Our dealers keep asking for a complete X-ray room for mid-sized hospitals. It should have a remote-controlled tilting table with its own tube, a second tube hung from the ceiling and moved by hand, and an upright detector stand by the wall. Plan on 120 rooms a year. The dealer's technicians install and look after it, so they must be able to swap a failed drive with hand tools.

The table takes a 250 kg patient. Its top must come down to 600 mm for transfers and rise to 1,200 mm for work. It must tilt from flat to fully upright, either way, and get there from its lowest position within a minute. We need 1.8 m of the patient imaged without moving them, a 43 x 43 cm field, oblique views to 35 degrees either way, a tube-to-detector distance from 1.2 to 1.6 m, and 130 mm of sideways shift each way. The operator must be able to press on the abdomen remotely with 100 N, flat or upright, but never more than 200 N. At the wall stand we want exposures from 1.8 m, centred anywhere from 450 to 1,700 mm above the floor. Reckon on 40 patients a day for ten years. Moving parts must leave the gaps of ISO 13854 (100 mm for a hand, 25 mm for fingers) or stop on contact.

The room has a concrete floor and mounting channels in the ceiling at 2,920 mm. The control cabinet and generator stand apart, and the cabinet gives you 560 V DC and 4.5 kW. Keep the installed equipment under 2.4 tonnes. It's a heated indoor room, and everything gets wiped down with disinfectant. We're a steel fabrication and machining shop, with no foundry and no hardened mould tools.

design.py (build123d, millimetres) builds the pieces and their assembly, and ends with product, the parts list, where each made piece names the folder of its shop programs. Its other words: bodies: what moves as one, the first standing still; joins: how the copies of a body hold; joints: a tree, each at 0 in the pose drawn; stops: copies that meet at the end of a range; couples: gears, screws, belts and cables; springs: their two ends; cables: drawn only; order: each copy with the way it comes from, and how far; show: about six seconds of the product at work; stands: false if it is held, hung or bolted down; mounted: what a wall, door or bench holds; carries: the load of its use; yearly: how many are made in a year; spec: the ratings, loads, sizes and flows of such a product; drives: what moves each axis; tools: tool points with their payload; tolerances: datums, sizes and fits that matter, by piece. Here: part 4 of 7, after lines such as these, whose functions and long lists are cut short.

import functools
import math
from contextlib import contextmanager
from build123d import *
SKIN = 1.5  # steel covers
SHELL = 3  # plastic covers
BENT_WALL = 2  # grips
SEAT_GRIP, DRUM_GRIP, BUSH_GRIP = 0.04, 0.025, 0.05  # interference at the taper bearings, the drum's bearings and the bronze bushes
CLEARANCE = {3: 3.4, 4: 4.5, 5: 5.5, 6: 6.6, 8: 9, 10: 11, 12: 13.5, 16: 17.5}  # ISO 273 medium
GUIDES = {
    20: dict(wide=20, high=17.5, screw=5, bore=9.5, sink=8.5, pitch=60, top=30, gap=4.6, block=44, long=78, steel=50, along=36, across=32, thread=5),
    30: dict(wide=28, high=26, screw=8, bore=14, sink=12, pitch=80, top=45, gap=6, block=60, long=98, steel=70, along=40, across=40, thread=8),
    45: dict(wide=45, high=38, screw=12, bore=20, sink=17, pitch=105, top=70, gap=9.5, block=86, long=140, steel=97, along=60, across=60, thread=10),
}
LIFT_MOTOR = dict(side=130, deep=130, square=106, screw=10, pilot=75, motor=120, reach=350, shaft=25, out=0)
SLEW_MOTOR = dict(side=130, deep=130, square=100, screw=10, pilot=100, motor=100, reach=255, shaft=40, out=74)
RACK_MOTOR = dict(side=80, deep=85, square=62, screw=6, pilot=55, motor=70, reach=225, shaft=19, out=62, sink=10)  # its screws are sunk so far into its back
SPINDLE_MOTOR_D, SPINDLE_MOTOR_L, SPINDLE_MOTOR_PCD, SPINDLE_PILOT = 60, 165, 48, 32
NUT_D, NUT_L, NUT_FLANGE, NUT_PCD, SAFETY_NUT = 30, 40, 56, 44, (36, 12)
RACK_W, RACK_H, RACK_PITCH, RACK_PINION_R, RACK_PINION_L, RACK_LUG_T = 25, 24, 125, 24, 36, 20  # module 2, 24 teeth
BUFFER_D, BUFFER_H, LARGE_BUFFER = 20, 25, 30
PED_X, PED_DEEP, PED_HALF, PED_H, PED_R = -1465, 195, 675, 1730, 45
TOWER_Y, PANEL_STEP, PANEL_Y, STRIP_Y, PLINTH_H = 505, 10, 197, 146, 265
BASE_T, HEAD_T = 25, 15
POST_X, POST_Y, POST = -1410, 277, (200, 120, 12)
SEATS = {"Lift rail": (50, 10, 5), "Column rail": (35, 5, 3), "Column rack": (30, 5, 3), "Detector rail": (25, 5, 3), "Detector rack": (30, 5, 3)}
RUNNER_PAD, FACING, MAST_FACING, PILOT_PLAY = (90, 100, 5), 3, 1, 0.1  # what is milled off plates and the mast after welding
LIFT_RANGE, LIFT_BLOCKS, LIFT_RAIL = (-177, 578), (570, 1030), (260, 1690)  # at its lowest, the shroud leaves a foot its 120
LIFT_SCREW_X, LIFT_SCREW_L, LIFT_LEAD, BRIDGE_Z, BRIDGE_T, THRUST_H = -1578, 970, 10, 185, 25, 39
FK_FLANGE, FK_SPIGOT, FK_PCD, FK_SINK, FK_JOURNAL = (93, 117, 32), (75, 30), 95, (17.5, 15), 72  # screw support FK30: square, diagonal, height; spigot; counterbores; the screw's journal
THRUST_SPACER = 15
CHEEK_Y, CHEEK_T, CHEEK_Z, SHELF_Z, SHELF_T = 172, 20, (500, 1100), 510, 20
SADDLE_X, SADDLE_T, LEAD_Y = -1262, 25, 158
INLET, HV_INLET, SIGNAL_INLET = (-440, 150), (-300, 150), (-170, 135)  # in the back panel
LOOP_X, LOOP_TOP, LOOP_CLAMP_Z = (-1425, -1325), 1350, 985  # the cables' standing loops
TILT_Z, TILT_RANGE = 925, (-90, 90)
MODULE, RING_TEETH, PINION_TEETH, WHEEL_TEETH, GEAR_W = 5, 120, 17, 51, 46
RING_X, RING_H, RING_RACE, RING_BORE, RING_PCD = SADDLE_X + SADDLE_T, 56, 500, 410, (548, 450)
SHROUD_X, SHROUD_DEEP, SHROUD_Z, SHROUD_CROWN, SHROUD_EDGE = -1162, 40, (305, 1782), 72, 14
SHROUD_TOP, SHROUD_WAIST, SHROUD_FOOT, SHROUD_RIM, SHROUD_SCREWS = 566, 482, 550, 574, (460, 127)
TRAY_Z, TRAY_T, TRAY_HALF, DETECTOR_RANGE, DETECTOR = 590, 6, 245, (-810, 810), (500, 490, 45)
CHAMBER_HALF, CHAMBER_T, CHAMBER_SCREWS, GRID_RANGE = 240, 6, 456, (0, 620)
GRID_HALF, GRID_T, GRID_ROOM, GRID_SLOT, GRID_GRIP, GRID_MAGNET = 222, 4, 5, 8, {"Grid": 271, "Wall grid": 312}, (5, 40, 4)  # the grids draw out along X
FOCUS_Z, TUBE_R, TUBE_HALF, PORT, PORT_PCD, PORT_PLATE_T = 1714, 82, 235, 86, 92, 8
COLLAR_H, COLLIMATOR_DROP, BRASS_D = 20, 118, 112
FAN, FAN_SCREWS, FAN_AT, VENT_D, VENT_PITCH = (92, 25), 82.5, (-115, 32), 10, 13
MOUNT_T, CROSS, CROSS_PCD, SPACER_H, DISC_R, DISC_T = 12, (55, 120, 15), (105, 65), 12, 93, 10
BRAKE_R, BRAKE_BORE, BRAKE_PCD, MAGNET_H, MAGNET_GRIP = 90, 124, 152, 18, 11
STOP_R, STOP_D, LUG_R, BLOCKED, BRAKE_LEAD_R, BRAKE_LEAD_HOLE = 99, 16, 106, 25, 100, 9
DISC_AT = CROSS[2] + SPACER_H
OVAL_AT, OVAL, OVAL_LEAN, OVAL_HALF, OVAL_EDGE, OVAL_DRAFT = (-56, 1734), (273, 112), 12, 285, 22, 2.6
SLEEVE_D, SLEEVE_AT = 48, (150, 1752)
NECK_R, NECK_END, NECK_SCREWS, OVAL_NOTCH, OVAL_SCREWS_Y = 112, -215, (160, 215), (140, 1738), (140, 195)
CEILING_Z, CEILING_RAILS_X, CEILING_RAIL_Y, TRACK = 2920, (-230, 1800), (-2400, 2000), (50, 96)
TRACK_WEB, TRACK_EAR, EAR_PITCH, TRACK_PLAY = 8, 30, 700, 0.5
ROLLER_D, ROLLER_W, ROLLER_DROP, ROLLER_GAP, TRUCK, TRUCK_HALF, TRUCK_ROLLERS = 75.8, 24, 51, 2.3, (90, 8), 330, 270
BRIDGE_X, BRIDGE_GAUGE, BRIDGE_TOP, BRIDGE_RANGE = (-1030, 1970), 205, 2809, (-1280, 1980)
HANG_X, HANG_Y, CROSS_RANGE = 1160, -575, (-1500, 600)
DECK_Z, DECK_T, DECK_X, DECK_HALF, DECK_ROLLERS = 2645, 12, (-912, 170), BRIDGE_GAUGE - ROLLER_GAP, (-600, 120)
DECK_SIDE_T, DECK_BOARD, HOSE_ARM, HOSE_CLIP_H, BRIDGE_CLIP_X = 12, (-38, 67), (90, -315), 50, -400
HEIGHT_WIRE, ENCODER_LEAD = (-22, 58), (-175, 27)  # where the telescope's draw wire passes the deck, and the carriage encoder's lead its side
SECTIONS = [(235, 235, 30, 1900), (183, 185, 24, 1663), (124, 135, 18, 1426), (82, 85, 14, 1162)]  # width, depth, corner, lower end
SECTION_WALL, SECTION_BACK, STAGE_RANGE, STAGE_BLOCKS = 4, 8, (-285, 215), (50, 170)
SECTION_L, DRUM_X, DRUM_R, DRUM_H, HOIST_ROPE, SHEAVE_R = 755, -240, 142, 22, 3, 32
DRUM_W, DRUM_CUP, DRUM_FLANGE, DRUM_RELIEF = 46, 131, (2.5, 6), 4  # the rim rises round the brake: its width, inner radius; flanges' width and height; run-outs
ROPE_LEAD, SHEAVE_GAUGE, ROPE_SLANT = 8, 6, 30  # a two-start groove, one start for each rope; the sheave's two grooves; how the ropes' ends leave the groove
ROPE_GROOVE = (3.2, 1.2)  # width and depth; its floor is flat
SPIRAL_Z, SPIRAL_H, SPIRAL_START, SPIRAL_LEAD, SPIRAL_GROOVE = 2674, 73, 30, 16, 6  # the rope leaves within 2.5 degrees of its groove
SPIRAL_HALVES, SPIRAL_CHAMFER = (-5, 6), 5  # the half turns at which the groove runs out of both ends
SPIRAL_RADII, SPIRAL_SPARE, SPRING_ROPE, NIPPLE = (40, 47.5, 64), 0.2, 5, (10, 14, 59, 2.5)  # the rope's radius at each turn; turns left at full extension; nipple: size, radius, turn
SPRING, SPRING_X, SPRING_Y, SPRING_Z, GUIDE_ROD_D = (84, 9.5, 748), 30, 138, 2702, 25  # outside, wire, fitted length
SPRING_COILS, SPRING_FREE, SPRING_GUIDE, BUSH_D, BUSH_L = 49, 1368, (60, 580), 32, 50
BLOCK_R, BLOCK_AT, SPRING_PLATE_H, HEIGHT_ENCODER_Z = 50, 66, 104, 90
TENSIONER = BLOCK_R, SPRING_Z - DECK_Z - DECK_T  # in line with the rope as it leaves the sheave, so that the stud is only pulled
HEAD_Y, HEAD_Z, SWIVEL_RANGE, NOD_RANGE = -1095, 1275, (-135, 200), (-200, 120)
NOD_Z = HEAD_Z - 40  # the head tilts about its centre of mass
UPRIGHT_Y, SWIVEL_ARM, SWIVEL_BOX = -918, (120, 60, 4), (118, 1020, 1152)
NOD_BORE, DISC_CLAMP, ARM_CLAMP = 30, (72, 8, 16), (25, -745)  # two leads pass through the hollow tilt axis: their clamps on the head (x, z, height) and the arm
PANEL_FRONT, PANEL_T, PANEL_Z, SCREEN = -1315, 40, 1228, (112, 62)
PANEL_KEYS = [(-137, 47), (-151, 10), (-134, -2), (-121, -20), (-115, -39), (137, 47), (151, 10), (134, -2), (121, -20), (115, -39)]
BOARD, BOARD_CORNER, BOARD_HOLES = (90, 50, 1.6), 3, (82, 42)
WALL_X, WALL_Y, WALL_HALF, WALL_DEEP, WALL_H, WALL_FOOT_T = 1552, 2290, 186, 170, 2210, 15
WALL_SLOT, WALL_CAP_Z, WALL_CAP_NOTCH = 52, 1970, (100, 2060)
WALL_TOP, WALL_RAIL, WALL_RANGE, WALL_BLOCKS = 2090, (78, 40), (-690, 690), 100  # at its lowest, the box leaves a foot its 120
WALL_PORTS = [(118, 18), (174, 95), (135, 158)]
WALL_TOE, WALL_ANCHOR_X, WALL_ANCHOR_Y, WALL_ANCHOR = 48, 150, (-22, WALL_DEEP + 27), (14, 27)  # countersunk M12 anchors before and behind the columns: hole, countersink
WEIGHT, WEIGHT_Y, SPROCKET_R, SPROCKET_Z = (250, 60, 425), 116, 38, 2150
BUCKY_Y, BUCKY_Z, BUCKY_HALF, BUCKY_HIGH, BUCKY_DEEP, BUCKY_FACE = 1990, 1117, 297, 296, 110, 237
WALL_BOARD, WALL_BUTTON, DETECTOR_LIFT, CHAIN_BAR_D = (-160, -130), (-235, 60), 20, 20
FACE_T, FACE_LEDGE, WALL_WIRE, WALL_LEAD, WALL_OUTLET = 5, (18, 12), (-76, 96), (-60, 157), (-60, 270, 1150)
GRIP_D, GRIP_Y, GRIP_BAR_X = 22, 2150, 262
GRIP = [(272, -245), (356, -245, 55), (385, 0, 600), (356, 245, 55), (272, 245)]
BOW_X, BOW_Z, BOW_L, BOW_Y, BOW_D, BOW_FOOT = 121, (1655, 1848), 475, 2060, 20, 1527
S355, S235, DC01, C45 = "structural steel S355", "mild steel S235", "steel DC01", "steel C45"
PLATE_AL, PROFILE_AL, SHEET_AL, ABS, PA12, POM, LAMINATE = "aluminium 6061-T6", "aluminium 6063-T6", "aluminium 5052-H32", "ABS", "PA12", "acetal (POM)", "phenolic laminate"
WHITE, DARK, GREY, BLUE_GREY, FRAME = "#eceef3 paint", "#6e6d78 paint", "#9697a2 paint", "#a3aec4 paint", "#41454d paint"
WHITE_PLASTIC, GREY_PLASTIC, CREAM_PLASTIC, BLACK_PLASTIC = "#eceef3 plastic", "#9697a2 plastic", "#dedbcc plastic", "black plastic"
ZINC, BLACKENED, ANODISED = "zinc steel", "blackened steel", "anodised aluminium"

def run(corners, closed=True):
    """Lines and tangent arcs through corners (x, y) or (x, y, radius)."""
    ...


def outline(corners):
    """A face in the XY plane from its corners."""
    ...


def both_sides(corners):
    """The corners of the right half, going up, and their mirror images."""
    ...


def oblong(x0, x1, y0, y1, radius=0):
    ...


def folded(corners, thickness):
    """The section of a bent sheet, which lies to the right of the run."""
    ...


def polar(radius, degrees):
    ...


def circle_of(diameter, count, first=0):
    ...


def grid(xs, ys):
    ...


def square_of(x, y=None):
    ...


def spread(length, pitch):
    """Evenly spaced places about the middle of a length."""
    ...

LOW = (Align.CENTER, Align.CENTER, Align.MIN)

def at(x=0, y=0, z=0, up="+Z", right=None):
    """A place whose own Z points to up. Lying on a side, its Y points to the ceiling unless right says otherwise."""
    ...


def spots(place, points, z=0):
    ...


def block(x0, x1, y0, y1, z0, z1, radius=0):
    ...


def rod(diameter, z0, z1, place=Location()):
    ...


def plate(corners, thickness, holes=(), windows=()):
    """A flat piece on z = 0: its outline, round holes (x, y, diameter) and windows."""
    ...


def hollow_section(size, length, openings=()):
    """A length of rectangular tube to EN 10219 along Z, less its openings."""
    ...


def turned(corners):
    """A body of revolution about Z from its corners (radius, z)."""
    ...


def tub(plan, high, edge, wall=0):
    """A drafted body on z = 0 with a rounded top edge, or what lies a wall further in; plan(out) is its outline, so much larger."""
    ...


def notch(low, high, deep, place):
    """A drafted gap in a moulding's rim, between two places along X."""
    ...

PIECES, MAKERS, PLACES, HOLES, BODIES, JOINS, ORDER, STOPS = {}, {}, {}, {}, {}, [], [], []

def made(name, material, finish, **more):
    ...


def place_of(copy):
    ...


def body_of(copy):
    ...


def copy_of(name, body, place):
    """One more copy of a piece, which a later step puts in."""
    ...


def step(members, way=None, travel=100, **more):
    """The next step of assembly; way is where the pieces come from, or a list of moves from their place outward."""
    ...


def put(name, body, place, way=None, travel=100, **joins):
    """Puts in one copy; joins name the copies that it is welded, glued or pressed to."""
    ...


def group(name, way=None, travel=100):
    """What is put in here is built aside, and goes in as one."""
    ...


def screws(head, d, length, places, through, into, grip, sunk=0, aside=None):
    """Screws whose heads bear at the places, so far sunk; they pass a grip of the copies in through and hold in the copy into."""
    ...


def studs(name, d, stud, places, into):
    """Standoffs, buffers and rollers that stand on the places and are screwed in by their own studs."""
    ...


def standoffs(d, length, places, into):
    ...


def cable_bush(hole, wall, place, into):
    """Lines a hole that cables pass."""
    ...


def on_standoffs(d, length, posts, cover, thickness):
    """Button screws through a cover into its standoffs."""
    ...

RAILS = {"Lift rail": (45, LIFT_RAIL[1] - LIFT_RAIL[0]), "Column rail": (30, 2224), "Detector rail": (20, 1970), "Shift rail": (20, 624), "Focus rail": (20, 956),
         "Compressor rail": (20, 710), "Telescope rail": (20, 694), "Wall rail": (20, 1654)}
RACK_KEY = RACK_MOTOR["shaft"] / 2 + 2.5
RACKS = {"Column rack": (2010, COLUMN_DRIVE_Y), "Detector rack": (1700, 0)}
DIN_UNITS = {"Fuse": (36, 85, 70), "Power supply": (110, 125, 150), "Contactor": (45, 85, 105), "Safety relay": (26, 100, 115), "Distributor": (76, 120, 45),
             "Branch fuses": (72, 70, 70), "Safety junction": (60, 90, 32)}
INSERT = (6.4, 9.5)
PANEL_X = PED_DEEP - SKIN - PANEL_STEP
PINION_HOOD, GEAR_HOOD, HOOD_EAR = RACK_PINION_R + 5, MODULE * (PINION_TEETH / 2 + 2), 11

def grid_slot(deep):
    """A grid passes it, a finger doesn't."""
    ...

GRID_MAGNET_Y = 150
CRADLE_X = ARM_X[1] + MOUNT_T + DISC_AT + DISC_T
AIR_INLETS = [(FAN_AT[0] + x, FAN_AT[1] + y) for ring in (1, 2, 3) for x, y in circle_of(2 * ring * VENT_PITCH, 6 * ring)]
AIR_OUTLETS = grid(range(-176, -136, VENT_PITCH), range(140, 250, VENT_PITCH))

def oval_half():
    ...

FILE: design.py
@made("Near oval cover", ABS, WHITE_PLASTIC)
def make_near_oval_cover():
    with BuildPart() as cover:
        add(oval_half())
        add(rod(SLEEVE_D + 4, 0, 200, at(-200, SLEEVE_AT[1] - FOCUS_Z, SLEEVE_AT[0], "-X")), mode=Mode.SUBTRACT)
        add([rod(VENT_D, 0, 200, at(x, 0, z, "+Y")) for x, z in AIR_OUTLETS], mode=Mode.SUBTRACT)
    return cover.part


@made("Far oval cover", ABS, WHITE_PLASTIC)
def make_far_oval_cover():
    with BuildPart() as cover:
        add(oval_half().mirror(Plane.YZ))
        add([rod(VENT_D, OVAL_HALF - 2 * SHELL, OVAL_HALF + 1, Pos(-x, y)) for x, y in AIR_INLETS], mode=Mode.SUBTRACT)
    return cover.part


def neck_screw(angle):
    return Rot(0, 0, angle) * at(z=-DISC_T / 2, up="+X")


@made("Near neck cover", PA12, WHITE)
def make_near_neck_cover():
    """Covers the bearing, and runs out against the oval cover; along +Z from the cradle disc's face."""
    back, length = 2 - DISC_AT - DISC_T, NECK_END - CRADLE_X
    lean = at(CRADLE_X, 0, FOCUS_Z, "+X").inverse() * at(OVAL_AT[0], 0, OVAL_AT[1], "-Y") * Rot(0, 0, -OVAL_LEAN)
    with BuildPart() as neck:
        add(turned([(NECK_R - SHELL, back), (NECK_R, back), (NECK_R, length - 50, 60), (NECK_R - 26, length + 12), (NECK_R - 29, length + 11), (NECK_R - SHELL, length - 51, 57)]))
        add([rod(12, DISC_R + 0.05, NECK_R - 1, neck_screw(a)) for a in NECK_SCREWS])
        extrude(lean * Face(Wire.make_ellipse(OVAL[0] + 13, OVAL[1] + 13.5)), 150, both=True, mode=Mode.SUBTRACT)
        split(bisect_by=Plane.YZ.offset(-0.3), keep=Keep.BOTTOM)
    return neck.part


@made("Far neck cover", PA12, WHITE)
def make_far_neck_cover():
    return mirror(make_near_neck_cover.blank(), Plane.YZ)


BOARD_COVER = (74, 36, 26, 84)  # half length, half width, height, screws


@made("Board cover", PA12, GREY_PLASTIC)
def make_board_cover():
    half, wide, high, ears = BOARD_COVER
    with BuildPart() as cover:
        add(block(-half, half, -wide, wide, 0, high, 8))
        fillet(cover.edges().group_by(Axis.Z)[-1], 4)
        add(block(-ears - 8, ears + 8, -9, 9, 0, SHELL, 6))
        add(block(2.5 - half, half - 2.5, 2.5 - wide, wide - 2.5, 0, high - 2.5, 5.5), mode=Mode.SUBTRACT)
        add([rod(20, 0, high, Pos(-58, 0)), block(46, 68, -wide - 1, wide + 1, 0, 16)], mode=Mode.SUBTRACT)  # for the feed and the leads
    return cover.part


@made("Node board", "FR4", "green")
def make_node_board():
    """Reads keys, talks CAN, and switches the brakes."""
    return plate(oblong(-BOARD[0] / 2, BOARD[0] / 2, -BOARD[1] / 2, BOARD[1] / 2, BOARD_CORNER), BOARD[2])


# ---------------------------------------------------------------- ceiling unit

def track(length, ear=0):
    """Open to +X, its top on y = 0; rollers run in the grooves of its flanges, and an ear takes the ceiling's screws."""
    wide, high = TRACK
    near, far = wide + ROLLER_GAP - 12 - ROLLER_W - TRACK_PLAY, wide + ROLLER_GAP - 12 + TRACK_PLAY
    upper, lower = ROLLER_D / 2 + TRACK_PLAY - ROLLER_DROP, -ROLLER_D / 2 - 0.05 - ROLLER_DROP
    back = [(-ear, 0, 2), (-ear, -10, 2), (0, -10, 2)] if ear else [(0, 0, 2)]
    section = [*back, (0, -high, 2), (wide, -high, 2), (wide, lower + 3), (far, lower + 3), (far, lower), (near, lower), (near, lower + 3), (TRACK_WEB, lower + 3),
               (TRACK_WEB, upper - 3), (near, upper - 3), (near, upper), (far, upper), (far, upper - 3), (wide, upper - 3), (wide, 0, 2)]
    with BuildPart() as rail:
        extrude(outline(section), length / 2, both=True)
    return rail.part


@made("Ceiling rail", PROFILE_AL, WHITE)
def make_ceiling_rail():
    length = CEILING_RAIL_Y[1] - CEILING_RAIL_Y[0]
    with BuildPart() as rail:
        add(track(length, TRACK_EAR))
        add([rod(CLEARANCE[10], 0, 11, at(-TRACK_EAR / 2, 0, z, "-Y")) for z in spread(length, EAR_PITCH)], mode=Mode.SUBTRACT)  # for M10 screws into the ceiling's channels
    return rail.part


@made("Bridge rail", PROFILE_AL, WHITE)
def make_bridge_rail():
    return track(BRIDGE_X[1] - BRIDGE_X[0])


@made("Truck", S235, WHITE)
def make_truck():
    leg, wall = TRUCK
    with BuildPart() as angle:
        extrude(outline([(0, 0), (leg, 0), (leg, wall), (wall, wall), (wall, leg), (0, leg)]), TRUCK_HALF, both=True)
        add([rod(10, -1, wall + 1, at(0, CEILING_Z - ROLLER_DROP - BRIDGE_TOP, z, "+X")) for z in (-45, 45)], mode=Mode.SUBTRACT)  # for the brake's lead
    return angle.part


DECK_TOP = DECK_Z + DECK_T
DRUM_Z = SPIRAL_Z + SPIRAL_H
DRUM_BRIDGE_Z, DRUM_BRIDGE_T = DRUM_Z + DRUM_H + DISC_AT, 10
HOIST_Z, HOIST_ANGLE = DRUM_Z + 17, math.degrees(math.asin(DRUM_R / -DRUM_X))  # the ropes leave the drum on its -Y side, toward the swivel axis
SPIRAL_TURN = SPIRAL_SPARE + 3 * -STAGE_RANGE[0] / (2 * math.pi * DRUM_R)


@made("Deck", PLATE_AL, WHITE)
def make_deck():
    return plate(oblong(*DECK_X, -DECK_HALF - 4, DECK_HALF + 4, 10), DECK_T, [(0, 0, 20), (*HEIGHT_WIRE, 8)], [oblong(-800, -480, -90, 90, 30)])


@made("Deck side", PLATE_AL, WHITE)
def make_deck_side():
    (back, front), high = DECK_X, DRUM_BRIDGE_Z - DECK_TOP
    return plate([(back + 2, 0), (front - 10, 0), (front - 10, high, 20), (back + 2, high, 20)], DECK_SIDE_T, [(sum(DECK_ROLLERS) / 2 + 45, BRIDGE_TOP - ROLLER_DROP - DECK_TOP, 12), (*ENCODER_LEAD, 12)])


@made("Drum bridge", PLATE_AL, WHITE)
def make_drum_bridge():
    """Holds the top of the drum's axle, and its brake."""
    return plate(oblong(-95, 95, -DECK_HALF, DECK_HALF, 6), DRUM_BRIDGE_T)


@made("Hose arm", S235, WHITE)
def make_hose_arm():
    return plate(oblong(-25, 25, HOSE_ARM[1] - 20, -125, 8), 8)


@made("Spring plate", PLATE_AL, WHITE)
def make_spring_plate():
    half = DECK_HALF - DECK_SIDE_T
    return plate(both_sides([(half, 0), (half, SPRING_PLATE_H, 6)]), 20, [(*TENSIONER, CLEARANCE[10])])


@made("Guide rod", C45, "bright steel")
def make_guide_rod():
    with BuildPart() as bar:
        Cylinder(GUIDE_ROD_D / 2, SPRING_X - DECK_X[0] - 25, align=LOW)
    return bar.part


@made("Balance spring", "spring steel", BLACKENED)
def make_balance_spring():
    outer, wire, length = SPRING
    return turned([(outer / 2 - wire, 0), (outer / 2, 0), (outer / 2, length), (outer / 2 - wire, length)])


@made("Spring guide", POM, "white plastic")
def make_spring_guide():
    """Keeps the long spring from buckling."""
    outer, length = SPRING_GUIDE
    with BuildPart() as guide:
        with BuildSketch():
            Circle(outer / 2)
            Circle(GUIDE_ROD_D / 2 + 0.5, mode=Mode.SUBTRACT)
        extrude(amount=length)
    return guide.part


@made("Crosshead", S355, ZINC)
def make_crosshead():
    return plate(oblong(-SPRING_Y - 43, SPRING_Y + 43, -43, 43, 10), 25, [(y, 0, BUSH_D) for y in (-SPRING_Y, SPRING_Y)])


@made("Drum axle", C45, BLACKENED)
def make_drum_axle():
    foot, top = SPIRAL_Z - DECK_TOP, DRUM_BRIDGE_Z - DECK_TOP - 0.3
    return turned([(0, 0), (24, 0), (24, foot - 4), (12.5, foot - 4), (12.5, foot), (9.99, foot), (9.99, top - 1), (9, top), (0, top)])


def rope_radius(turn):
    """Where the spring rope lies on the spiral, so many turns from its small end."""
    turn = min(max(turn, 0), 2)
    small, large = SPIRAL_RADII[turn >= 1:][:2]
    return small + (large - small) * (turn - (turn >= 1))


def spiral_blank():
    seat, rims = (42 - DRUM_GRIP) / 2, [(radius + SPRING_ROPE, SPIRAL_START + k * SPIRAL_LEAD) for k, radius in enumerate(SPIRAL_RADII)]
    small, large = (rope_radius(turn) - SPRING_ROPE / 2 - 0.5 for turn in (0, 2))
    outside = [(small, 0), (rims[0][0], SPIRAL_CHAMFER), *rims, (rims[-1][0], SPIRAL_H - SPIRAL_CHAMFER), (large, SPIRAL_H)]
    return turned([(seat + 0.5, 0), *outside, (seat + 0.5, SPIRAL_H), (seat, SPIRAL_H - 0.5), (seat, SPIRAL_H - 12), (17, SPIRAL_H - 12), (17, 12), (seat, 12), (seat, 0.5)])


def groove_section(turn):
    floor, z = rope_radius(turn) - SPRING_ROPE / 2, SPIRAL_START + SPIRAL_LEAD * turn
    return Rot(0, 0, 360 * turn) * Plane.XZ.location * oblong(floor, floor + 12, z - SPIRAL_GROOVE / 2, z + SPIRAL_GROOVE / 2).outer_wire()


NIPPLE_AT = (*polar(NIPPLE[2], 360 * NIPPLE[3]), SPIRAL_START + SPIRAL_LEAD * NIPPLE[3] - NIPPLE[1] / 2)


@made("Spiral", PLATE_AL, ANODISED)
def make_spiral():
    """As the springs are pressed, their rope winds on toward the small end, so that the lift stays the same."""
    with BuildPart() as spiral:
        add(spiral_blank())
        for half in range(*SPIRAL_HALVES):
            add(Solid.make_loft([groove_section(half / 2 + k / 24) for k in range(13)]), mode=Mode.SUBTRACT)
        add(rod(NIPPLE[0], 0, NIPPLE[1], Pos(NIPPLE_AT)), mode=Mode.SUBTRACT)
    return spiral.part


ROPE_ENDS = (105, 285)  # where the two hoist ropes pass through the drum's rim to their clamps, in degrees
GROOVE_Z = DRUM_FLANGE[0] + DRUM_RELIEF / 2, DRUM_W - DRUM_FLANGE[0] - DRUM_RELIEF / 2  # from run-out to run-out
ROPE_HOLES = [Rot(0, 0, a) * at(DRUM_R - HOIST_ROPE / 2, 0, GROOVE_Z[1], (*polar(1, -90 - ROPE_SLANT), 0), "+Z") for a in ROPE_ENDS]
ROPE_HOLE = (3.5, -5, 28)  # diameter, from, to
NIPPLE_IN_DRUM = NIPPLE_AT[2] + NIPPLE[1] - SPIRAL_H + 0.5


def drum_blank():
    (wide, high), floor = DRUM_FLANGE, DRUM_R - HOIST_ROPE / 2
    side = [(DRUM_R + high, 0), (DRUM_R + high, wide), (floor - 0.3, wide), (floor - 0.3, wide + DRUM_RELIEF), (floor + ROPE_GROOVE[1], wide + DRUM_RELIEF)]
    return turned([(17, 0), *side, *[(r, DRUM_W - z) for r, z in reversed(side)], (DRUM_CUP, DRUM_W), (DRUM_CUP, DRUM_H, 2), (17, DRUM_H)])


def rope_grooves():
    """Both starts of the left-handed groove, in half turns."""
    (low, high), wide, floor, rise = GROOVE_Z, ROPE_GROOVE[0], DRUM_R - HOIST_ROPE / 2, ROPE_LEAD / 2
    section = Plane.XZ * oblong(floor, floor + HOIST_ROPE, -wide / 2, wide / 2)
    for k in range(math.ceil((high - low) / rise)):
        path = Edge.make_helix(ROPE_LEAD, min(rise, high - low - k * rise), DRUM_R, lefthand=True)
        groove = Pos(0, 0, low + k * rise) * Solid.sweep(section, Wire([path]), is_frenet=True)
        yield [groove, Rot(0, 0, 180) * groove]


@made("Drum", PLATE_AL, ANODISED)
def make_drum():
    """Each groove has 4.6 turns. The stroke winds 1.7, and at full extension 2 and 2.5 dead turns stay ahead of the clamps."""
    with BuildPart() as drum:
        add(drum_blank())
        for pair in rope_grooves():
            add(pair, mode=Mode.SUBTRACT)
        add(rod(NIPPLE[0], 0, NIPPLE_IN_DRUM, Pos(*NIPPLE_AT[:2])), mode=Mode.SUBTRACT)
        add([rod(*ROPE_HOLE, place) for place in ROPE_HOLES], mode=Mode.SUBTRACT)
    return drum.part


@made("Drum sleeve", S235, ZINC)
def make_drum_sleeve():
    with BuildPart() as sleeve:
        with BuildSketch():
            Circle(12.5)
            Circle(10.2, mode=Mode.SUBTRACT)
        extrude(amount=SPIRAL_H - 24)
    return sleeve.part


@made("Wide washer", S235, ZINC)
def make_wide_washer():
    return plate(Face(Wire.make_circle(12.5)), 3)


@made("Sheave post", PLATE_AL, WHITE)
def make_sheave_post():
    high = HOIST_Z - SHEAVE_R - DECK_TOP + 22
    return plate([(-35, 0), (35, 0), (22, high, 15), (-22, high, 15)], 15)


def section_back(k):
    """How far a section's back lies behind the swivel axis."""
    return SECTIONS[3][1] / 2 + (3 - k) * (GUIDES[20]["top"] + SECTION_BACK)


def section_ports(k):
    wide, deep, *_ = SECTIONS[k]
    back = section_back(k)
    return {0: grid((9 - wide / 2, wide / 2 - 9), (back - 50, back - deep + 50)), 3: grid((12 - wide / 2, wide / 2 - 12), (back - 16, back - deep + 13))}.get(k, [])


def section_length(k):
    return DECK_Z - SECTIONS[0][3] if k == 0 else SECTION_L + SECTIONS[k - 1][3] - SECTIONS[k][3] - (SECTIONS[0][3] - SECTIONS[1][3])


def telescope_section(k):
    """An extrusion about the swivel axis, with a thick back for its rail and flutes down its sides."""
    (wide, deep, radius, _), back = SECTIONS[k], section_back(k)
    with BuildPart() as section:
        with BuildSketch():
            add(oblong(-wide / 2, wide / 2, back - deep, back, radius))
            add(oblong(SECTION_WALL - wide / 2, wide / 2 - SECTION_WALL, back - deep + SECTION_WALL, back - SECTION_BACK, radius - SECTION_WALL), mode=Mode.SUBTRACT)
            for x, y in section_ports(k):
                with Locations((x, y)):
                    Circle(8.5 if k == 0 else 9.5)  # screw bosses; the second section passes them at 8.5
            flutes = [(s * (wide / 2 + 1), back - deep / 2 + y) for s in (-1, 1) for y in (-0.15 * deep, 0.15 * deep)] + [(s * (wide / 2 - radius - 6), back - deep - 1) for s in (-1, 1)]
            with Locations(*flutes):
                Circle(2.2, mode=Mode.SUBTRACT)
        extrude(amount=section_length(k))
    return section.part


@made("Outer section", PROFILE_AL, WHITE)
def make_outer_section():
    return telescope_section(0)


@made("Second section", PROFILE_AL, WHITE)
def make_second_section():
    return telescope_section(1)


@made("Third section", PROFILE_AL, WHITE)
def make_third_section():
    return telescope_section(2)


@made("Inner section", PROFILE_AL, BLUE_GREY)
def make_inner_section():
    return telescope_section(3)


SWIVEL_Z = SECTIONS[3][3] - MOUNT_T
SWIVEL_PIN = polar(STOP_R, 270 - SWIVEL_RANGE[1] - BLOCKED / 2)  # seen from below
NOD_PINS = [polar(STOP_R, 90 - NOD_RANGE[1] - BLOCKED / 2), polar(STOP_R, 90 - NOD_RANGE[0] + BLOCKED / 2)]
ARM_TOP = SWIVEL_Z - DISC_AT - DISC_T


@made("Swivel plate", S235, BLUE_GREY)
def make_swivel_plate():
    return plate(Face(Wire.make_circle(STOP_R + 12)), MOUNT_T, [(BRAKE_LEAD_R - 3, 0, BRAKE_LEAD_HOLE)])


@made("Swivel arm", S235, BLUE_GREY)
def make_swivel_arm():
    return hollow_section(SWIVEL_ARM, HANG_Y + 60 - UPRIGHT_Y, [rod(84, -SWIVEL_ARM[1], SWIVEL_ARM[1], at(z=60, up="+Y"))])


@made("Upright", S355, BLUE_GREY)
def make_upright():
    """About the ceiling tube's tilt axis."""
    foot, radius = ARM_TOP - SWIVEL_ARM[1] - 6 - NOD_Z, STOP_R + 14
    with BuildPart() as upright:
        with BuildSketch():
            Circle(radius)
            add(outline(both_sides([(SWIVEL_ARM[0] / 2 + 6, foot, 8), (radius - 10, -30)])))
            Circle(NOD_BORE / 2, mode=Mode.SUBTRACT)
        extrude(amount=MOUNT_T)
    return upright.part


@made("Arm gusset", S235, BLUE_GREY)
def make_arm_gusset():
    return plate([(0, 0), (130, 0), (130, 12), (12, 110), (0, 110)], 8)


def swivel_box_form(wall=0):
    half, low, high = SWIVEL_BOX
    return tub(lambda out: oblong(-half - out, half + out, -half - out, half + out, 10 + out), high - low, 5, wall)


@made("Swivel box", ABS, BLUE_GREY)
def make_swivel_box():
    """Its rim lies on z = 0; it hangs upside down."""
    half, _, high = SWIVEL_BOX
    with BuildPart() as box:
        add(swivel_box_form())
        add(swivel_box_form(SHELL), mode=Mode.SUBTRACT)
        add(notch(-SWIVEL_ARM[0] / 2 - 5, SWIVEL_ARM[0] / 2 + 5, high - ARM_TOP + SWIVEL_ARM[1] + 1, Pos(0, half)), mode=Mode.SUBTRACT)
    return box.part


NOD_FACE = UPRIGHT_Y - MOUNT_T - DISC_AT - DISC_T
PANEL_BACK, PANEL_PLATE_T = PANEL_FRONT + PANEL_T, 5
PANEL_EDGE, PANEL_WALL, PANEL_KEY_D, INSERT_HOLE = 3, 8, 12.4, 14
PANEL_BOSSES = grid((-80, 80), (-48, 48))
PANEL_POCKETS = [(-120, 120, -39, 39), (106, 162, -14, 57), (-162, -106, -14, 57), (100, 131, -49, 0), (-131, -100, -49, 0)]
SCREEN_POCKET, SCREEN_SUNK = (-SCREEN[0] / 2 - 0.4, SCREEN[0] / 2 + 0.4, -SCREEN[1] / 2 - 0.4, SCREEN[1] / 2 + 0.4), 5.5
SCREEN_SLOT = (22, 50, -26, -10)
PANEL_BODY = [(128, -58, 14), (144, -19, 6), (166, -19, 6), (165, 60, 10)]


@made("Tube shelf", S355, WHITE)
def make_tube_shelf():
    back = NOD_FACE - HEAD_Y
    return plate([(-75, PANEL_BACK + PANEL_PLATE_T - HEAD_Y), (75, PANEL_BACK + PANEL_PLATE_T - HEAD_Y), (75, 70, 20), (50, back), (-50, back), (-75, 70, 20)], PORT_PLATE_T, [(0, 0, 60)])


@made("Shelf gusset", S235, WHITE)
def make_shelf_gusset():
    return plate([(0, 0), (70, 0), (70, 6), (26, 40, 30), (8, 100), (0, 100)], 8)


@made("Panel back", S235, WHITE)
def make_panel_back():
    return plate(both_sides(PANEL_BODY), PANEL_PLATE_T, [(-60, 25, 20)])


@made("Control panel", ABS, "#dddee0 plastic")
def make_control_panel():
    """The panel with its bow and its two handles; its back lies on z = 0."""
    side = [(130, -60, 14), (147, -22, 5.5), (159, -22, 5.5), (172, -118, 10), (152, -134, 6), (152, -150, 6), (190, -150, 8), (189, -110, 60), (174, 52, 40), (150, 86, 16), (0, 122, 420)]
    with BuildPart() as panel:
        with BuildSketch():
            add(outline(both_sides(side)))
            add(outline(both_sides([(120, 62, 5.5), (131, 73, 5.5), (0, 102, 380)])), mode=Mode.SUBTRACT)
        extrude(amount=PANEL_T)
        fillet(panel.edges().group_by(Axis.Z)[-1], PANEL_EDGE)
        for pocket in PANEL_POCKETS:
            add(block(*pocket, 0, PANEL_T - PANEL_WALL, 8), mode=Mode.SUBTRACT)
        with Locations(*PANEL_BOSSES):
            Cylinder(INSERT[0] / 2, INSERT_HOLE, align=LOW, mode=Mode.SUBTRACT)
        with Locations(*PANEL_KEYS):
            Hole(PANEL_KEY_D / 2)
        add(block(*SCREEN_POCKET, PANEL_T - SCREEN_SUNK, PANEL_T, 3.2), mode=Mode.SUBTRACT)
        add(block(*SCREEN_SLOT, PANEL_T - PANEL_WALL, PANEL_T, 3.2), mode=Mode.SUBTRACT)  # for the screen's cable
    return panel.part


HOSE_BRACKET = [(0, 170), (0, 0, 6), (-36, 0)]


@made("Hose bracket", DC01, WHITE)
def make_hose_bracket():
    """Its foot lies on y = 0; Z runs along the tube."""
    face = [(-40, -1), (40, -1), (40, 22), (84, 22, 4), (84, 66, 4), (45, 66, 4), (42, 110, 30), (14, 138, 4), (26, 152, 4), (-22, 170, 10), (-80, 128, 4), (-58, 96, 4), (-36, 108, 4), (-14, 92, 10), (-14, 66, 4), (-40, 66, 4),
            (-40, 44), (-102, 44, 3), (-102, 24, 3), (-40, 24)]
    with BuildPart() as bracket:
        extrude(folded(HOSE_BRACKET, 3), 110, both=True)
        extrude(at(up="-X", right="+Z") * outline(face), 60, both=True, mode=Mode.INTERSECT)
    return bracket.part


# ---------------------------------------------------------------- wall stand

WALL_L = WALL_TOP - WALL_FOOT_T
WALL_MID = WALL_FOOT_T + WALL_L / 2
WALL_CHEEK = WALL_RAIL[0] - GUIDES[20]["top"]
BUCKY_BACK, BUCKY_PLATE_T, BUCKY_LID_T = BUCKY_Y + BUCKY_DEEP, 6, 8


def wall_plan(out, front=0):
    return outline(both_sides([(WALL_HALF + out, front - out, 62 + out), (WALL_HALF + out, WALL_DEEP + out, 20 + out)]))


@made("Wall foot", S235, WHITE)
def make_wall_foot():
    """All four anchors lie in the open, and are drilled and tightened with the stand in place."""
    with BuildPart() as foot:
        add(plate(oblong(-WALL_HALF - 10, WALL_HALF + 10, -WALL_TOE, WALL_DEEP + 50, 45), WALL_FOOT_T))
        with Locations(*[(x, y, WALL_FOOT_T) for x, y in grid((-WALL_ANCHOR_X, WALL_ANCHOR_X), WALL_ANCHOR_Y)]):
            CounterSinkHole(WALL_ANCHOR[0] / 2, WALL_ANCHOR[1] / 2, counter_sink_angle=90)
    return foot.part


@made("Wall column", PROFILE_AL, WHITE)
def make_wall_column():
    rib, half, deep = WALL_RAIL[0], WALL_HALF, WALL_DEEP
    section = [(WALL_SLOT, 0), (97, 0, 3), (103, 6, 3), (half, 6, 60), (half, deep, 20), (110, deep), (110, deep - 4), (half - 4, deep - 4, 16), (half - 4, WEIGHT_Y + 2), (150, WEIGHT_Y + 2),
               (150, WEIGHT_Y - 2), (half - 4, WEIGHT_Y - 2), (half - 4, 10, 56), (rib + 8, 10), (rib + 8, 80), (rib, 80), (rib, 5), (WALL_SLOT, 5)]
    with BuildPart() as column:
        with BuildSketch():
            add(outline(section))
            with Locations(*WALL_PORTS):
                Circle(10)
        extrude(amount=WALL_L / 2, both=True)
    return column.part


@made("Wall head", S235, WHITE)
def make_wall_head():
    return plate(wall_plan(0, 1), 12, [(*WALL_WIRE, 8), (*WALL_LEAD, 10)], [oblong(-12, 12, WALL_RAIL[1] - 12, WEIGHT_Y + 12, 8)])


@made("Sprocket post", S235, WHITE)
def make_sprocket_post():
    return plate([(-35, 0), (35, 0), (20, 68, 15), (-20, 68, 15)], 10)


@made("Wall strip", DC01, GREY)
def make_wall_strip():
    return plate(oblong(13 - WALL_CHEEK, WALL_CHEEK - 13, WALL_FOOT_T + 1, WALL_TOP - 1), SKIN)


@made("Strip block", S235, WHITE)
def make_strip_block():
    return plate(oblong(-30, 30, 0, 30, 1), 12)


@made("Wall back", DC01, WHITE)
def make_wall_back():
    return plate(oblong(-150, 150, WALL_FOOT_T + 1, WALL_CAP_Z - 2, 2), SKIN, [(-WALL_OUTLET[0], WALL_OUTLET[2] + 50, 20)])


def wall_cap_form(wall=0):
    return tub(lambda out: wall_plan(2 * SHELL + out), WALL_H - WALL_CAP_Z, 5, wall)


@made("Wall cap", ABS, BLUE_GREY)
def make_wall_cap():
    with BuildPart() as cap:
        add(wall_cap_form())
        add(wall_cap_form(SHELL), mode=Mode.SUBTRACT)
        add(notch(-WALL_CAP_NOTCH[0], WALL_CAP_NOTCH[0], WALL_CAP_NOTCH[1] - WALL_CAP_Z, Pos()), mode=Mode.SUBTRACT)
    return cap.part


@made("Counterweight", S235, FRAME)
def make_counterweight():
    with BuildPart() as weight:
        Box(*WEIGHT)
    return weight.part


@made("Weight guide", POM, BLACK_PLASTIC)
def make_weight_guide():
    return plate(both_sides([(160, -26, 3), (160, -2.6), (149.2, -2.6), (149.2, 2.6), (160, 2.6), (160, 26, 3)]), 10, [(0, 0, 20)])


@made("Wall cheek", S235, WHITE)
def make_wall_cheek():
    front = BUCKY_BACK + BUCKY_PLATE_T - WALL_Y
    return plate([(front, -70), (-40, -70, 30), (12, -150, 8), (76, -150, 8), (76, 150, 8), (12, 150, 8), (front, 200)], 10, windows=[oblong(front + 35, -30, -30, 120, 25)])


@made("Chain bar", S235, ZINC)
def make_chain_bar():
    with BuildPart() as bar:
        Cylinder(CHAIN_BAR_D / 2, 2 * WALL_CHEEK - 20, align=LOW)
    return bar.part


@made("Box back", PLATE_AL, GREY)
def make_box_back():
    return plate(oblong(-BUCKY_HALF, BUCKY_HALF, -BUCKY_HIGH - BUCKY_LID_T, BUCKY_HIGH + BUCKY_LID_T, 3), BUCKY_PLATE_T, [*[(WALL_BOARD[0] + x, WALL_BOARD[1], 20) for x in (-58, 58)], (*WALL_BUTTON, PANEL_KEY_D)])


BOX_PORTS = [(BUCKY_HALF - 9, 50), (BUCKY_HALF - 9, BUCKY_DEEP - 14)]
WALL_GRID_Y = BUCKY_DEEP - DETECTOR_LIFT - DETECTOR[2] - CHAMBER_T - GRID_T / 2


@made("Box side", PROFILE_AL, GREY)
def make_box_side():
    half, face = BUCKY_HALF, BUCKY_FACE
    section = [(face, 0, 1), (half, 26, 8), (half, BUCKY_DEEP - 0.5), (half - 3, BUCKY_DEEP - 0.5), (half - 3, 28, 5), (face + 8, FACE_T + 3), (face - 14, FACE_T + 3), (face - 14, FACE_T), (face, FACE_T)]
    with BuildPart() as side:
        with BuildSketch():
            add(outline(section))
            with Locations(*BOX_PORTS):
                Circle(7)
        extrude(amount=BUCKY_HIGH, both=True)
        add(at(half - 5, WALL_GRID_Y, 0, "+X", "+Z") * grid_slot(6), mode=Mode.SUBTRACT)
    return side.part


def box_lid(chin):
    """With a hollow for the chin, if it is the upper one."""
    front = [(-45, 0, 20), (0, 14, 60), (45, 0, 20)] if chin else []
    return plate([(-BUCKY_FACE, 0), *front, (BUCKY_FACE, 0), (BUCKY_HALF, 26, 8), (BUCKY_HALF, BUCKY_DEEP), (-BUCKY_HALF, BUCKY_DEEP), (-BUCKY_HALF, 26, 8)], BUCKY_LID_T)


@made("Box lid", PLATE_AL, "#dedbcc paint")
def make_box_lid():
    return box_lid(True)


@made("Box floor", PLATE_AL, GREY)
def make_box_floor():
    return box_lid(False)


# The lines by which the patient and the field are set: the cross, three chamber fields, and the corners of 35 x 43 cm both ways
FIELD_GROOVE = (3, 0.3)
FIELD_LINES = [[(-232, 0), (232, 0)], [(0, -290), (0, 290)]]
FIELD_LINES += [[(x - 27, y - 48), (x + 27, y - 48), (x + 27, y + 48), (x - 27, y + 48), (x - 27, y - 48)] for x, y in ((-72, 122), (72, 122), (0, 0))]
FIELD_LINES += [[(sx * (x - 22), sy * y), (sx * x, sy * y), (sx * x, sy * (y - 22))] for x, y in ((175, 215), (215, 175)) for sx, sy in square_of(2)]

@made("Box face", LAMINATE, CREAM_PLASTIC)
def make_box_face():
    """It lies on ledges all round; a lean of 200 N bends it 5, and the grid is 30 behind it."""
    with BuildPart() as face:
        add(plate(oblong(0.3 - BUCKY_FACE, BUCKY_FACE - 0.3, 0.3 - BUCKY_HIGH, BUCKY_HIGH - 0.3, 1), FACE_T))
        for line in FIELD_LINES:
            half = FIELD_GROOVE[0] / 2
            add([block(min(a[0], b[0]) - half, max(a[0], b[0]) + half, min(a[1], b[1]) - half, max(a[1], b[1]) + half, FACE_T - FIELD_GROOVE[1], FACE_T + 1, half) for a, b in zip(line, line[1:])], mode=Mode.SUBTRACT)
    return face.part


@made("Face ledge", PLATE_AL, ANODISED)
def make_face_ledge():
    with BuildPart() as bar:
        Box(*FACE_LEDGE, 2 * (BUCKY_FACE - 15))
    return bar.part


def bent_tube(corners, diameter, wall):
    path = Wire(run(corners, closed=False))
    with BuildPart() as tube:
        with BuildSketch(Plane(path @ 0, z_dir=path % 0)):
            Circle(diameter / 2)
            Circle(diameter / 2 - wall, mode=Mode.SUBTRACT)
        sweep(path=path)
    return tube.part


@made("Grip", S235, BLUE_GREY)
def make_grip():
    return bent_tube(GRIP, GRIP_D, BENT_WALL)


@made("Grip bar", S235, BLUE_GREY)
def make_grip_bar():
    deep = GRIP_Y - BUCKY_BACK - BUCKY_PLATE_T
    return plate(oblong(-deep, 18, -294, 270, 3), GRIP[0][0] - GRIP_BAR_X, [(0, -279, 10.3), (0, GRIP[0][1], 10)])


@made("Grip tie", S355, BLUE_GREY)
def make_grip_tie():
    with BuildPart() as tie:
        Cylinder(5, 700)
    return tie.part


BOW_R = (BOW_Z[1] - BOW_Z[0]) / 2
BOW = [(0, BOW_R), (-BOW_L, BOW_R, BOW_R), (-BOW_L, -BOW_R, BOW_R), (0, -BOW_R)]


@made("Bow", S355, BLUE_GREY)
def make_bow():
    return bent_tube(BOW, BOW_D, BENT_WALL)


@made("Bow post", S235, BLUE_GREY)
def make_bow_post():
    with BuildPart() as post:
        Box(25, 20, BOW_Z[1] + 22 - BOW_FOOT, align=LOW)
    return post.part


@made("Bow foot", S235, WHITE)
def make_bow_foot():
    high = BOW_FOOT - BUCKY_Z - BUCKY_HIGH - BUCKY_LID_T
    return plate([(-18, 0), (140, 0), (140, 52, 4), (45, 52, 15), (20, high, 4), (-18, high, 4)], 20)


# ---------------------------------------------------------------- how it goes together

# Screws of M8 and more are class 10.9. Every screw and stud in metal that has no lock nut is set with threadlocker.

def weld_seat(name, place, onto):
    """The bar under a rail or rack whose middle will lie at the place."""
    return put(name + " seat", body_of(onto), place * at(z=-SEATS[name][1], up="+X"), tuple(Plane(place).z_dir), 40, weld=onto)


def fit_rail(name, place, into, travel=40, seat=None):
    size, length = RAILS[name]
    guide = GUIDES[size]
    rail = put(name, body_of(into), place, tuple(Plane(place).z_dir), travel)
    head = guide["high"] - guide["sink"]
    through, grip = ([rail, seat], head + SEATS[name][1]) if seat else (rail, head)
    screws("Cap", guide["screw"], {20: 20 if seat else 16, 30: 30, 45: 45}[size], spots(place, [(x, 0) for x in spread(length, guide["pitch"])], head), through, into, grip, travel)
    return rail


def bolt_runner(head, runner, through, thickness, size=20, shim=0):
    guide = GUIDES[size]
    length = thickness + {5: 6, 8: 10, 10: 15}[guide["thread"]]
    screws(head, guide["thread"], length, spots(place_of(runner), square_of(guide["along"], guide["across"]), guide["top"] + shim + thickness), through, runner, shim + thickness)


def fit_buffers(joint, span, places, into, runners, kind=("Buffer", 5, 7)):
    """Buffers that the runners meet at the ends of a slide."""
    STOPS.extend({"joint": joint, "at": end, "between": [runner, pad]} for end, runner, pad in zip(span, runners, studs(*kind, places, into)))


def buffer_places(size, blocks, span, diameter=BUFFER_D):
    room = (GUIDES[size]["long"] + diameter) / 2
    return blocks[0] + span[0] - room, blocks[1] + span[1] + room


def put_unit(parts, way, travel):
    """The parts of a bought unit, each (piece, body, place), go in together."""
    step(names := [copy_of(*part) for part in parts], way, travel)
    return names


def fit_gearmotor(name, sizes, body, rotor, place, through, thickness, way=None, travel=120):
    case, output = put_unit([(name, body, place), (name + " shaft", rotor, place)], way or tuple(Plane(place).z_dir), travel)
    length = next(size for size in (30, 35, 40) if size >= thickness + 1.4 * sizes["screw"])
    screws("Cap", sizes["screw"], length, spots(place * Rot(180, 0, 0), square_of(sizes["square"]), thickness), through, case, thickness)
    return case, output


def fit_slew_motor(rotor, place, turn, into, length, travel):
    """Its screws pass through the gearbox, and are reached from its back."""
    case, output = put_unit([("Slew motor", body_of(into), place), ("Slew motor shaft", rotor, place * Rot(0, 0, turn))], tuple(Plane(place).z_dir), travel)
    screws("Cap", SLEW_MOTOR["screw"], length, spots(place, square_of(SLEW_MOTOR["square"]), SLEW_MOTOR["deep"]), case, into, SLEW_MOTOR["deep"])
    return output


def fit_pinion(body, shaft):
    place, out = place_of(shaft), SLEW_MOTOR["out"]
    way = tuple(-Plane(place).z_dir)
    pinion = put("Pinion", body, place * Pos(0, 0, -out - 6), way, 60)
    washer = put("Pinion washer", body, place * Pos(0, 0, -out) * Rot(180, 0, 0), way, 20)
    screws("Flat", 8, 25, [place_of(washer) * Pos(0, 0, 6)], washer, shaft, 6.3)
    return pinion


def fit_hood(name, inner, face, into):
    guard = put(name, body_of(into), face, tuple(Plane(face).z_dir), 60)
    screws("Button", 4, 10, spots(face, circle_of(2 * (inner + HOOD_EAR), 2), SHELL), guard, into, SHELL)


def fit_rack_drive(body, rotor, place, into):
    """Its screws pass through the gearbox, and are reached from its back; the motor comes out with its pinion on."""
    axis, grip = Plane(place).z_dir, RACK_MOTOR["deep"] - RACK_MOTOR["sink"]
    case, _ = put_unit([("Rack motor", body, place), ("Rack motor shaft", rotor, place)], tuple(axis), 80)
    screws("Cap", RACK_MOTOR["screw"], 90, spots(place, square_of(RACK_MOTOR["square"]), grip), case, into, grip, RACK_MOTOR["sink"])
    pinion = put("Rack pinion", rotor, place * Pos(0, 0, -RACK_MOTOR["out"]), tuple(-axis), 45)
    screws("Set", 5, 6, [place_of(pinion) * at(RACK_KEY + 6, 0, RACK_PINION_L - 6, "+X")], [], pinion, 0)
    fit_hood("Pinion guard", PINION_HOOD, at(*(place * Pos(0, 0, -RACK_LUG_T)).position, "+X" if axis.X < 0 else "-X"), into)


def fit_rack(name, place, into, seat=None):
    rack_copy = put(name, body_of(into), place, tuple(Plane(place).z_dir), 40)
    head = RACK_W - 6
    through, grip = ([rack_copy, seat], head + SEATS[name][1]) if seat else (rack_copy, head)
    screws("Cap", 5, grip + 6, spots(place, [(x, 12) for x in spread(RACKS[name][0], RACK_PITCH)], head), through, into, grip, 6)


def fit_spindle(name, rotor, place, lug, nut_body, nut_place, way=None, motor="Spindle motor", nut="Spindle nut"):
    """A gearmotor on its lug, then its lead screw with the nut on it."""
    axis = Plane(place).z_dir
    case, shaft = put_unit([(motor, body_of(lug), place), (motor + " shaft", rotor, place)], way or tuple(axis), 30)
    screws("Cap", 5, 20, spots(place * Rot(180, 0, 0), circle_of(SPINDLE_MOTOR_PCD, 4, 45), 10), lug, case, 10)
    screw, nut = put_unit([(name, rotor, place), (nut, nut_body, nut_place)], tuple(-axis), 45)
    JOINS.append([screw, shaft, "clamp"])  # by the clamp ring inside the gearmotor
    return nut


def bolt_nut(nut, lug):
    screws("Cap", 5, 16, spots(place_of(nut), circle_of(NUT_PCD, 2), 10), lug, nut, 10)


def fit_bearing(place, mount, body, braked=True):
    """A crossed roller bearing with its spacer, and the holding brake round it, on the face of a mount."""
    way, armature = tuple(Plane(place).z_dir), None
    outer, inner = put_unit([("Cross bearing", body_of(mount), place), ("Cross bearing inner", body, place)], way, 30)
    screws("Cap", 5, 20, spots(place, circle_of(CROSS_PCD[0], 8, 22.5), 9), outer, mount, 9)
    if braked:
        magnet, armature = put_unit([("Ring brake", body_of(mount), place), ("Ring brake armature", body, place)], way, 45)
        screws("Cap", 6, 20, spots(place, circle_of(BRAKE_PCD, 3, 60), MAGNET_GRIP), magnet, mount, MAGNET_GRIP, DISC_AT - MAGNET_GRIP)
    return inner, put("Bearing spacer", body, place * Pos(0, 0, CROSS[2]), way, 20), armature


def bolt_disc(place, disc, inner, spacer, armature):
    screws("Cap", 5, 30, spots(place, circle_of(CROSS_PCD[1], 8, 22.5), DISC_AT + DISC_T), [disc, spacer], inner, DISC_T + SPACER_H)
    if armature:
        screws("Cap", 6, 18, spots(place, circle_of(BRAKE_PCD, 3), DISC_AT + DISC_T), disc, armature, DISC_T)


def fit_tube(place, shelf, body):
    """The tube on its shelf, with the brass ring under its port."""
    tube = put("X-ray tube", body, place, "+Z", 60)
    ring = put("Port ring", body, place * Pos(0, 0, -PORT - PORT_PLATE_T), "-Z", 30)
    screws("Flat", 6, 45, spots(place * Rot(180, 0, 0), circle_of(PORT_PCD, 4, 45), COLLIMATOR_DROP), [ring, shelf], tube, COLLIMATOR_DROP - PORT)
    return tube


def fit_collimator(name, place, body):
    unit = put(name, body, place, "-Z", 40)
    tips = [place * Rot(0, 0, a) * at(BRASS_D / 2 - 3, 0, 10, "+X") for a in (0, 120, 240)]
    screws("Set", 6, 12, [tip * Pos(0, 0, 12) for tip in tips], [], unit, 0)
    return unit


def fit_din_unit(name, place, into):
    ear = DIN_UNITS[name][1] / 2 + 8
    screws("Cap", 4, 12, spots(place, [(0, -ear), (0, ear)], 3), put(name, body_of(into), place, tuple(Plane(place).z_dir)), into, 3)


def fit_board(place, into, lift=8):
    posts = standoffs(3, lift, spots(place, square_of(*BOARD_HOLES)), into) if lift else []
    board = put("Node board", body_of(into), place * Pos(0, 0, lift), tuple(Plane(place).z_dir), 15)
    if lift:
        on_standoffs(3, lift, posts, board, BOARD[2])
    else:
        screws("Button", 3, 8, spots(place, square_of(*BOARD_HOLES), BOARD[2]), board, into, BOARD[2])


def fit_covered_board(place, into):
    fit_board(place, into)
    cover = put("Board cover", body_of(into), place, tuple(Plane(place).z_dir), 40)
    screws("Button", 4, 8, spots(place, [(-BOARD_COVER[3], 0), (BOARD_COVER[3], 0)], SHELL), cover, into, SHELL)
    cable_bush(20, 2.5, place * Pos(-58, 0, BOARD_COVER[2]), cover)


def clamp_cables(places, into, name="Cable clamp"):
    studs(name, 5, 7, places, into)


def fit_earth_stud(place, into):
    studs("Earth stud", 6, 8, [place], into)


def fit_detector(place, tray, thickness, lift=0):
    body, way, corners = body_of(tray), tuple(Plane(place).z_dir), square_of(380, 400)
    underside, place = place * Rot(180, 0, 0), place * Pos(0, 0, lift)
    with group(f"detector on {body}", way, 60):
        detector = put("Detector", body, place)
        feet = standoffs(6, lift, spots(underside, corners, -lift), detector) if lift else [detector] * 4
    for foot, spot in zip(feet, spots(underside, corners, thickness)):
        screws("Cap", 6, 16, [spot], tray, foot, thickness)
    track = place * Pos(0, 0, DETECTOR[2] + CHAMBER_T)
    chamber = put("Exposure chamber", body, place * Pos(0, 0, DETECTOR[2]), way, 20)
    guides = [put("Grid guide", body, side, way, 20) for side in (track * Pos(0, 0, GRID_ROOM) * Rot(180, 0, 0), track)]
    for s, guide in zip((-1, 1), guides):
        put("Grid magnet", body, track * Pos(-GRID_HALF - 0.15, s * GRID_MAGNET_Y), way, 20, glue=guide)
    keeper = put("Grid keeper", body, track * Pos(0, 0, GRID_ROOM), way, 20)
    for s, guide in zip((-1, 1), guides):
        heads = spots(track, [(x, y) for x, y in square_of(CHAMBER_SCREWS) if y * s > 0], GRID_ROOM + SKIN)
        screws("Button", 4, 20, heads, [keeper, guide, chamber], detector, CHAMBER_T + GRID_ROOM + SKIN)
    return guide


def fit_grid(name, guide):
    """The grid slides in until it meets the back of its track, where two magnets keep it."""
    STOPS.append({"joint": name.lower(), "at": 0, "between": [put(name, name.lower(), place_of(guide), "+X", GRID_RANGE[1]), guide]})


def build_pedestal():
    base = put("Base plate", "frame", at(PED_X))
    posts = [put("Post", "frame", at(POST_X, s * (POST_Y + POST[1] / 2), BASE_T, right=r), "+Z", weld=base) for s, r in ((1, "+X"), (-1, "-X"))]
    on_rails = [at(POST_X, s * (POST_Y - SEATS["Lift rail"][1]), 0, up, "+Z") for s, up in ((1, "-Y"), (-1, "+Y"))]
    seats = [weld_seat("Lift rail", foot * Pos(sum(LIFT_RAIL) / 2, 0), post) for foot, post in zip(on_rails, posts)]
    bridge = put("Screw bridge", "frame", at(LIFT_SCREW_X, 0, BRIDGE_Z), "-X", weld=posts)
    put("Bridge web", "frame", at(POST_X - POST[0] / 2, up="+X"), "+X", 250, weld=[base, bridge])
    head = put("Head plate", "frame", at(PED_X, 0, PED_H - HEAD_T), "+Z", weld=posts)
    runners = []
    for post, seat, foot in zip(posts, seats, on_rails):
        on_rail = lambda z: foot * Pos(z, 0)
        fit_rail("Lift rail", on_rail(sum(LIFT_RAIL) / 2), post, seat=seat)
        runners.append([put("Runner 45", "lift", on_rail(z), [(0, 0, 180 - z), (200, 0, 0)]) for z in reversed(LIFT_BLOCKS)][::-1])
        fit_buffers("lift", LIFT_RANGE, [on_rail(z) * Pos(0, 38.5, -SEATS["Lift rail"][1]) for z in buffer_places(45, LIFT_BLOCKS, LIFT_RANGE, LARGE_BUFFER)], post, runners[-1], ("Large buffer", 12, 25))

    top = at(LIFT_SCREW_X, 0, BRIDGE_Z + BRIDGE_T + THRUST_SPACER)
    _, shaft = fit_gearmotor("Lift motor", LIFT_MOTOR, "frame", "lift screw", at(LIFT_SCREW_X, 0, BRIDGE_Z, "-Z", "+Y"), bridge, BRIDGE_T, way=[(0, 0, -10), (-200, 0, 0)])
    spacer, head_at = put("Thrust spacer", "frame", top * Pos(0, 0, -THRUST_SPACER), "+Z", 40), FK_FLANGE[2] - FK_SINK[1]
    unit, ring = put_unit([("Thrust unit", "frame", top), ("Thrust unit ring", "lift screw", top)], "+Z", 40)
    screws("Cap", 10, 50, spots(top, circle_of(FK_PCD, 4), head_at), [unit, spacer], bridge, head_at + THRUST_SPACER, THRUST_H, (-200, 0, 0))
    screw, nut = put_unit([("Lift screw", "lift screw", top * Pos(0, 0, THRUST_H)), ("Lift nut", "lift", at(LIFT_SCREW_X, 0, SHELF_Z))], [(0, 0, 160), (-200, 0, 0)], 0)
    JOINS.extend([[screw, shaft, "clamp"], [screw, ring, "clamp"]])  # by the clamp ring and the clamp nut inside the two units

    with group("lift carriage", "+X", 420):
        saddle = put("Saddle plate", "lift", at(SADDLE_X, 0, TILT_Z, "+X"))
        cheeks = [put("Lift cheek", "lift", at(POST_X, y, 0, "-Y"), "-X", weld=saddle) for y in (CHEEK_Y + CHEEK_T, -CHEEK_Y)]
        shelf = put("Nut shelf", "lift", at(LIFT_SCREW_X, 0, SHELF_Z), "-X", 200, weld=cheeks)
        pads = [[put("Runner pad", "lift", at(POST_X, s * (CHEEK_Y + CHEEK_T), z, up), up, weld=cheek) for z in LIFT_BLOCKS] for cheek, s, up in zip(cheeks, (1, -1), ("+Y", "-Y"))]
    for cheek, pair, under in zip(cheeks, runners, pads):
        for runner, pad in zip(pair, under):
            bolt_runner("Cap", runner, [cheek, pad], CHEEK_T + RUNNER_PAD[2], 45)
    screws("Cap", 8, 30, spots(place_of(nut), square_of(24, 88), SHELF_T), shelf, nut, SHELF_T)

    for name, z in (("Fuse", 480), ("Power supply", 700), ("Branch fuses", 860), ("Contactor", 1020), ("Contactor", 1180), ("Safety relay", 1360)):
        fit_din_unit(name, at(POST_X, -POST_Y - POST[1], z, "-Y"), posts[1])
    fit_earth_stud(at(POST_X, -POST_Y - POST[1], 330, "-Y"), posts[1])
    fit_earth_stud(at(LOOP_X[1] - 45, -CHEEK_Y, 900, "+Y"), cheeks[1])
    clamp_cables([at(-1298, y, BASE_T, right="+Y") for y in (-200, 200)], base)
    for cheek, s, up in zip(cheeks, (1, -1), ("-Y", "+Y")):
        clamp_cables([at(LOOP_X[1], s * CHEEK_Y, LOOP_CLAMP_Z, up, "+Z")], cheek, "Wide cable clamp")

    def hang(cover, x, up, ys, thickness=SKIN, heights=(BASE_T / 2, PED_H - HEAD_T / 2)):
        for z in heights:
            screws("Button", 5, 12, [at(x, y, z, up) * Pos(0, 0, thickness) for y in ys], cover, base if z < BASE_T else head, thickness)

    front, middle = PED_X + PANEL_X, (TOWER_Y + 35 + PANEL_Y) / 2
    centre = put("Centre panel", "frame", at(front, up="+X"), "+Z", PED_H)
    plinth = put("Plinth panel", "frame", at(front + SKIN, up="+X"), "+X")
    floor = put("Floor cover", "frame", at(up="-Y"), "+X")
    hang([floor, plinth, centre], front, "+X", (-110, 110), 3 * SKIN, [BASE_T / 2])
    hang(centre, front, "+X", (-110, 110), heights=[PED_H - HEAD_T / 2])
    for y in (-middle, middle):
        hang(put("Front panel", "frame", at(front, y, up="+X"), "+Z", PED_H), front, "+X", (y - 100, y + 100))
    with group("back panel", "-X"):
        back = put("Back panel", "frame", at(PED_X - PANEL_X, up="-X"))
        grip = at(PED_X - PANEL_X - SKIN, *HV_INLET, "-X")
        screws("Button", 4, 10, spots(grip * Rot(180, 0, 0), square_of(66), SKIN), back, put("Cord grip", "frame", grip, "-X", 30), SKIN)
        for name, spot in (("Inlet", INLET), ("Signal inlet", SIGNAL_INLET)):
            socket = at(PED_X - PANEL_X - SKIN, *spot, "-X")
            screws("Button", 4, 8, spots(socket * Rot(180, 0, 0), square_of(32, 94), SKIN), back, put(name, "frame", socket, "-X", 30), SKIN)
    hang(back, PED_X - PANEL_X, "-X", (-470, 0, 470))
    for s, right in ((1, "+X"), (-1, "-X")):
        tower = put("Tower cover", "frame", at(PED_X, 0, 2, right=right), (0, s, 0), 200)
        hang(tower, PED_X + PED_DEEP - SKIN, "+X", [s * 590])
        hang(tower, PED_X - PED_DEEP + SKIN, "-X", [s * 590])

    axis = at(RING_X, 0, TILT_Z, "+X")
    ring, inner = put_unit([("Slewing ring", "lift", axis), ("Slewing ring inner", "tilt", axis)], "+X", 80)
    screws("Cap", 12, 55, spots(axis, circle_of(RING_PCD[0], 12, 15), GEAR_W - 13), ring, saddle, GEAR_W - 13)
    reach = SHROUD_X - SHELL - RING_X
    posts = standoffs(5, reach, spots(axis, square_of(2 * SHROUD_SCREWS[0], 2 * SHROUD_SCREWS[1])), saddle)
    shroud = put("Shroud", "lift", at(SHROUD_X, 0, TILT_Z, "+X"), "+X")
    on_standoffs(5, reach, posts, shroud, SHELL)
    put("Glow ring", "lift", place_of(shroud), "+X", glue=shroud)
    return inner
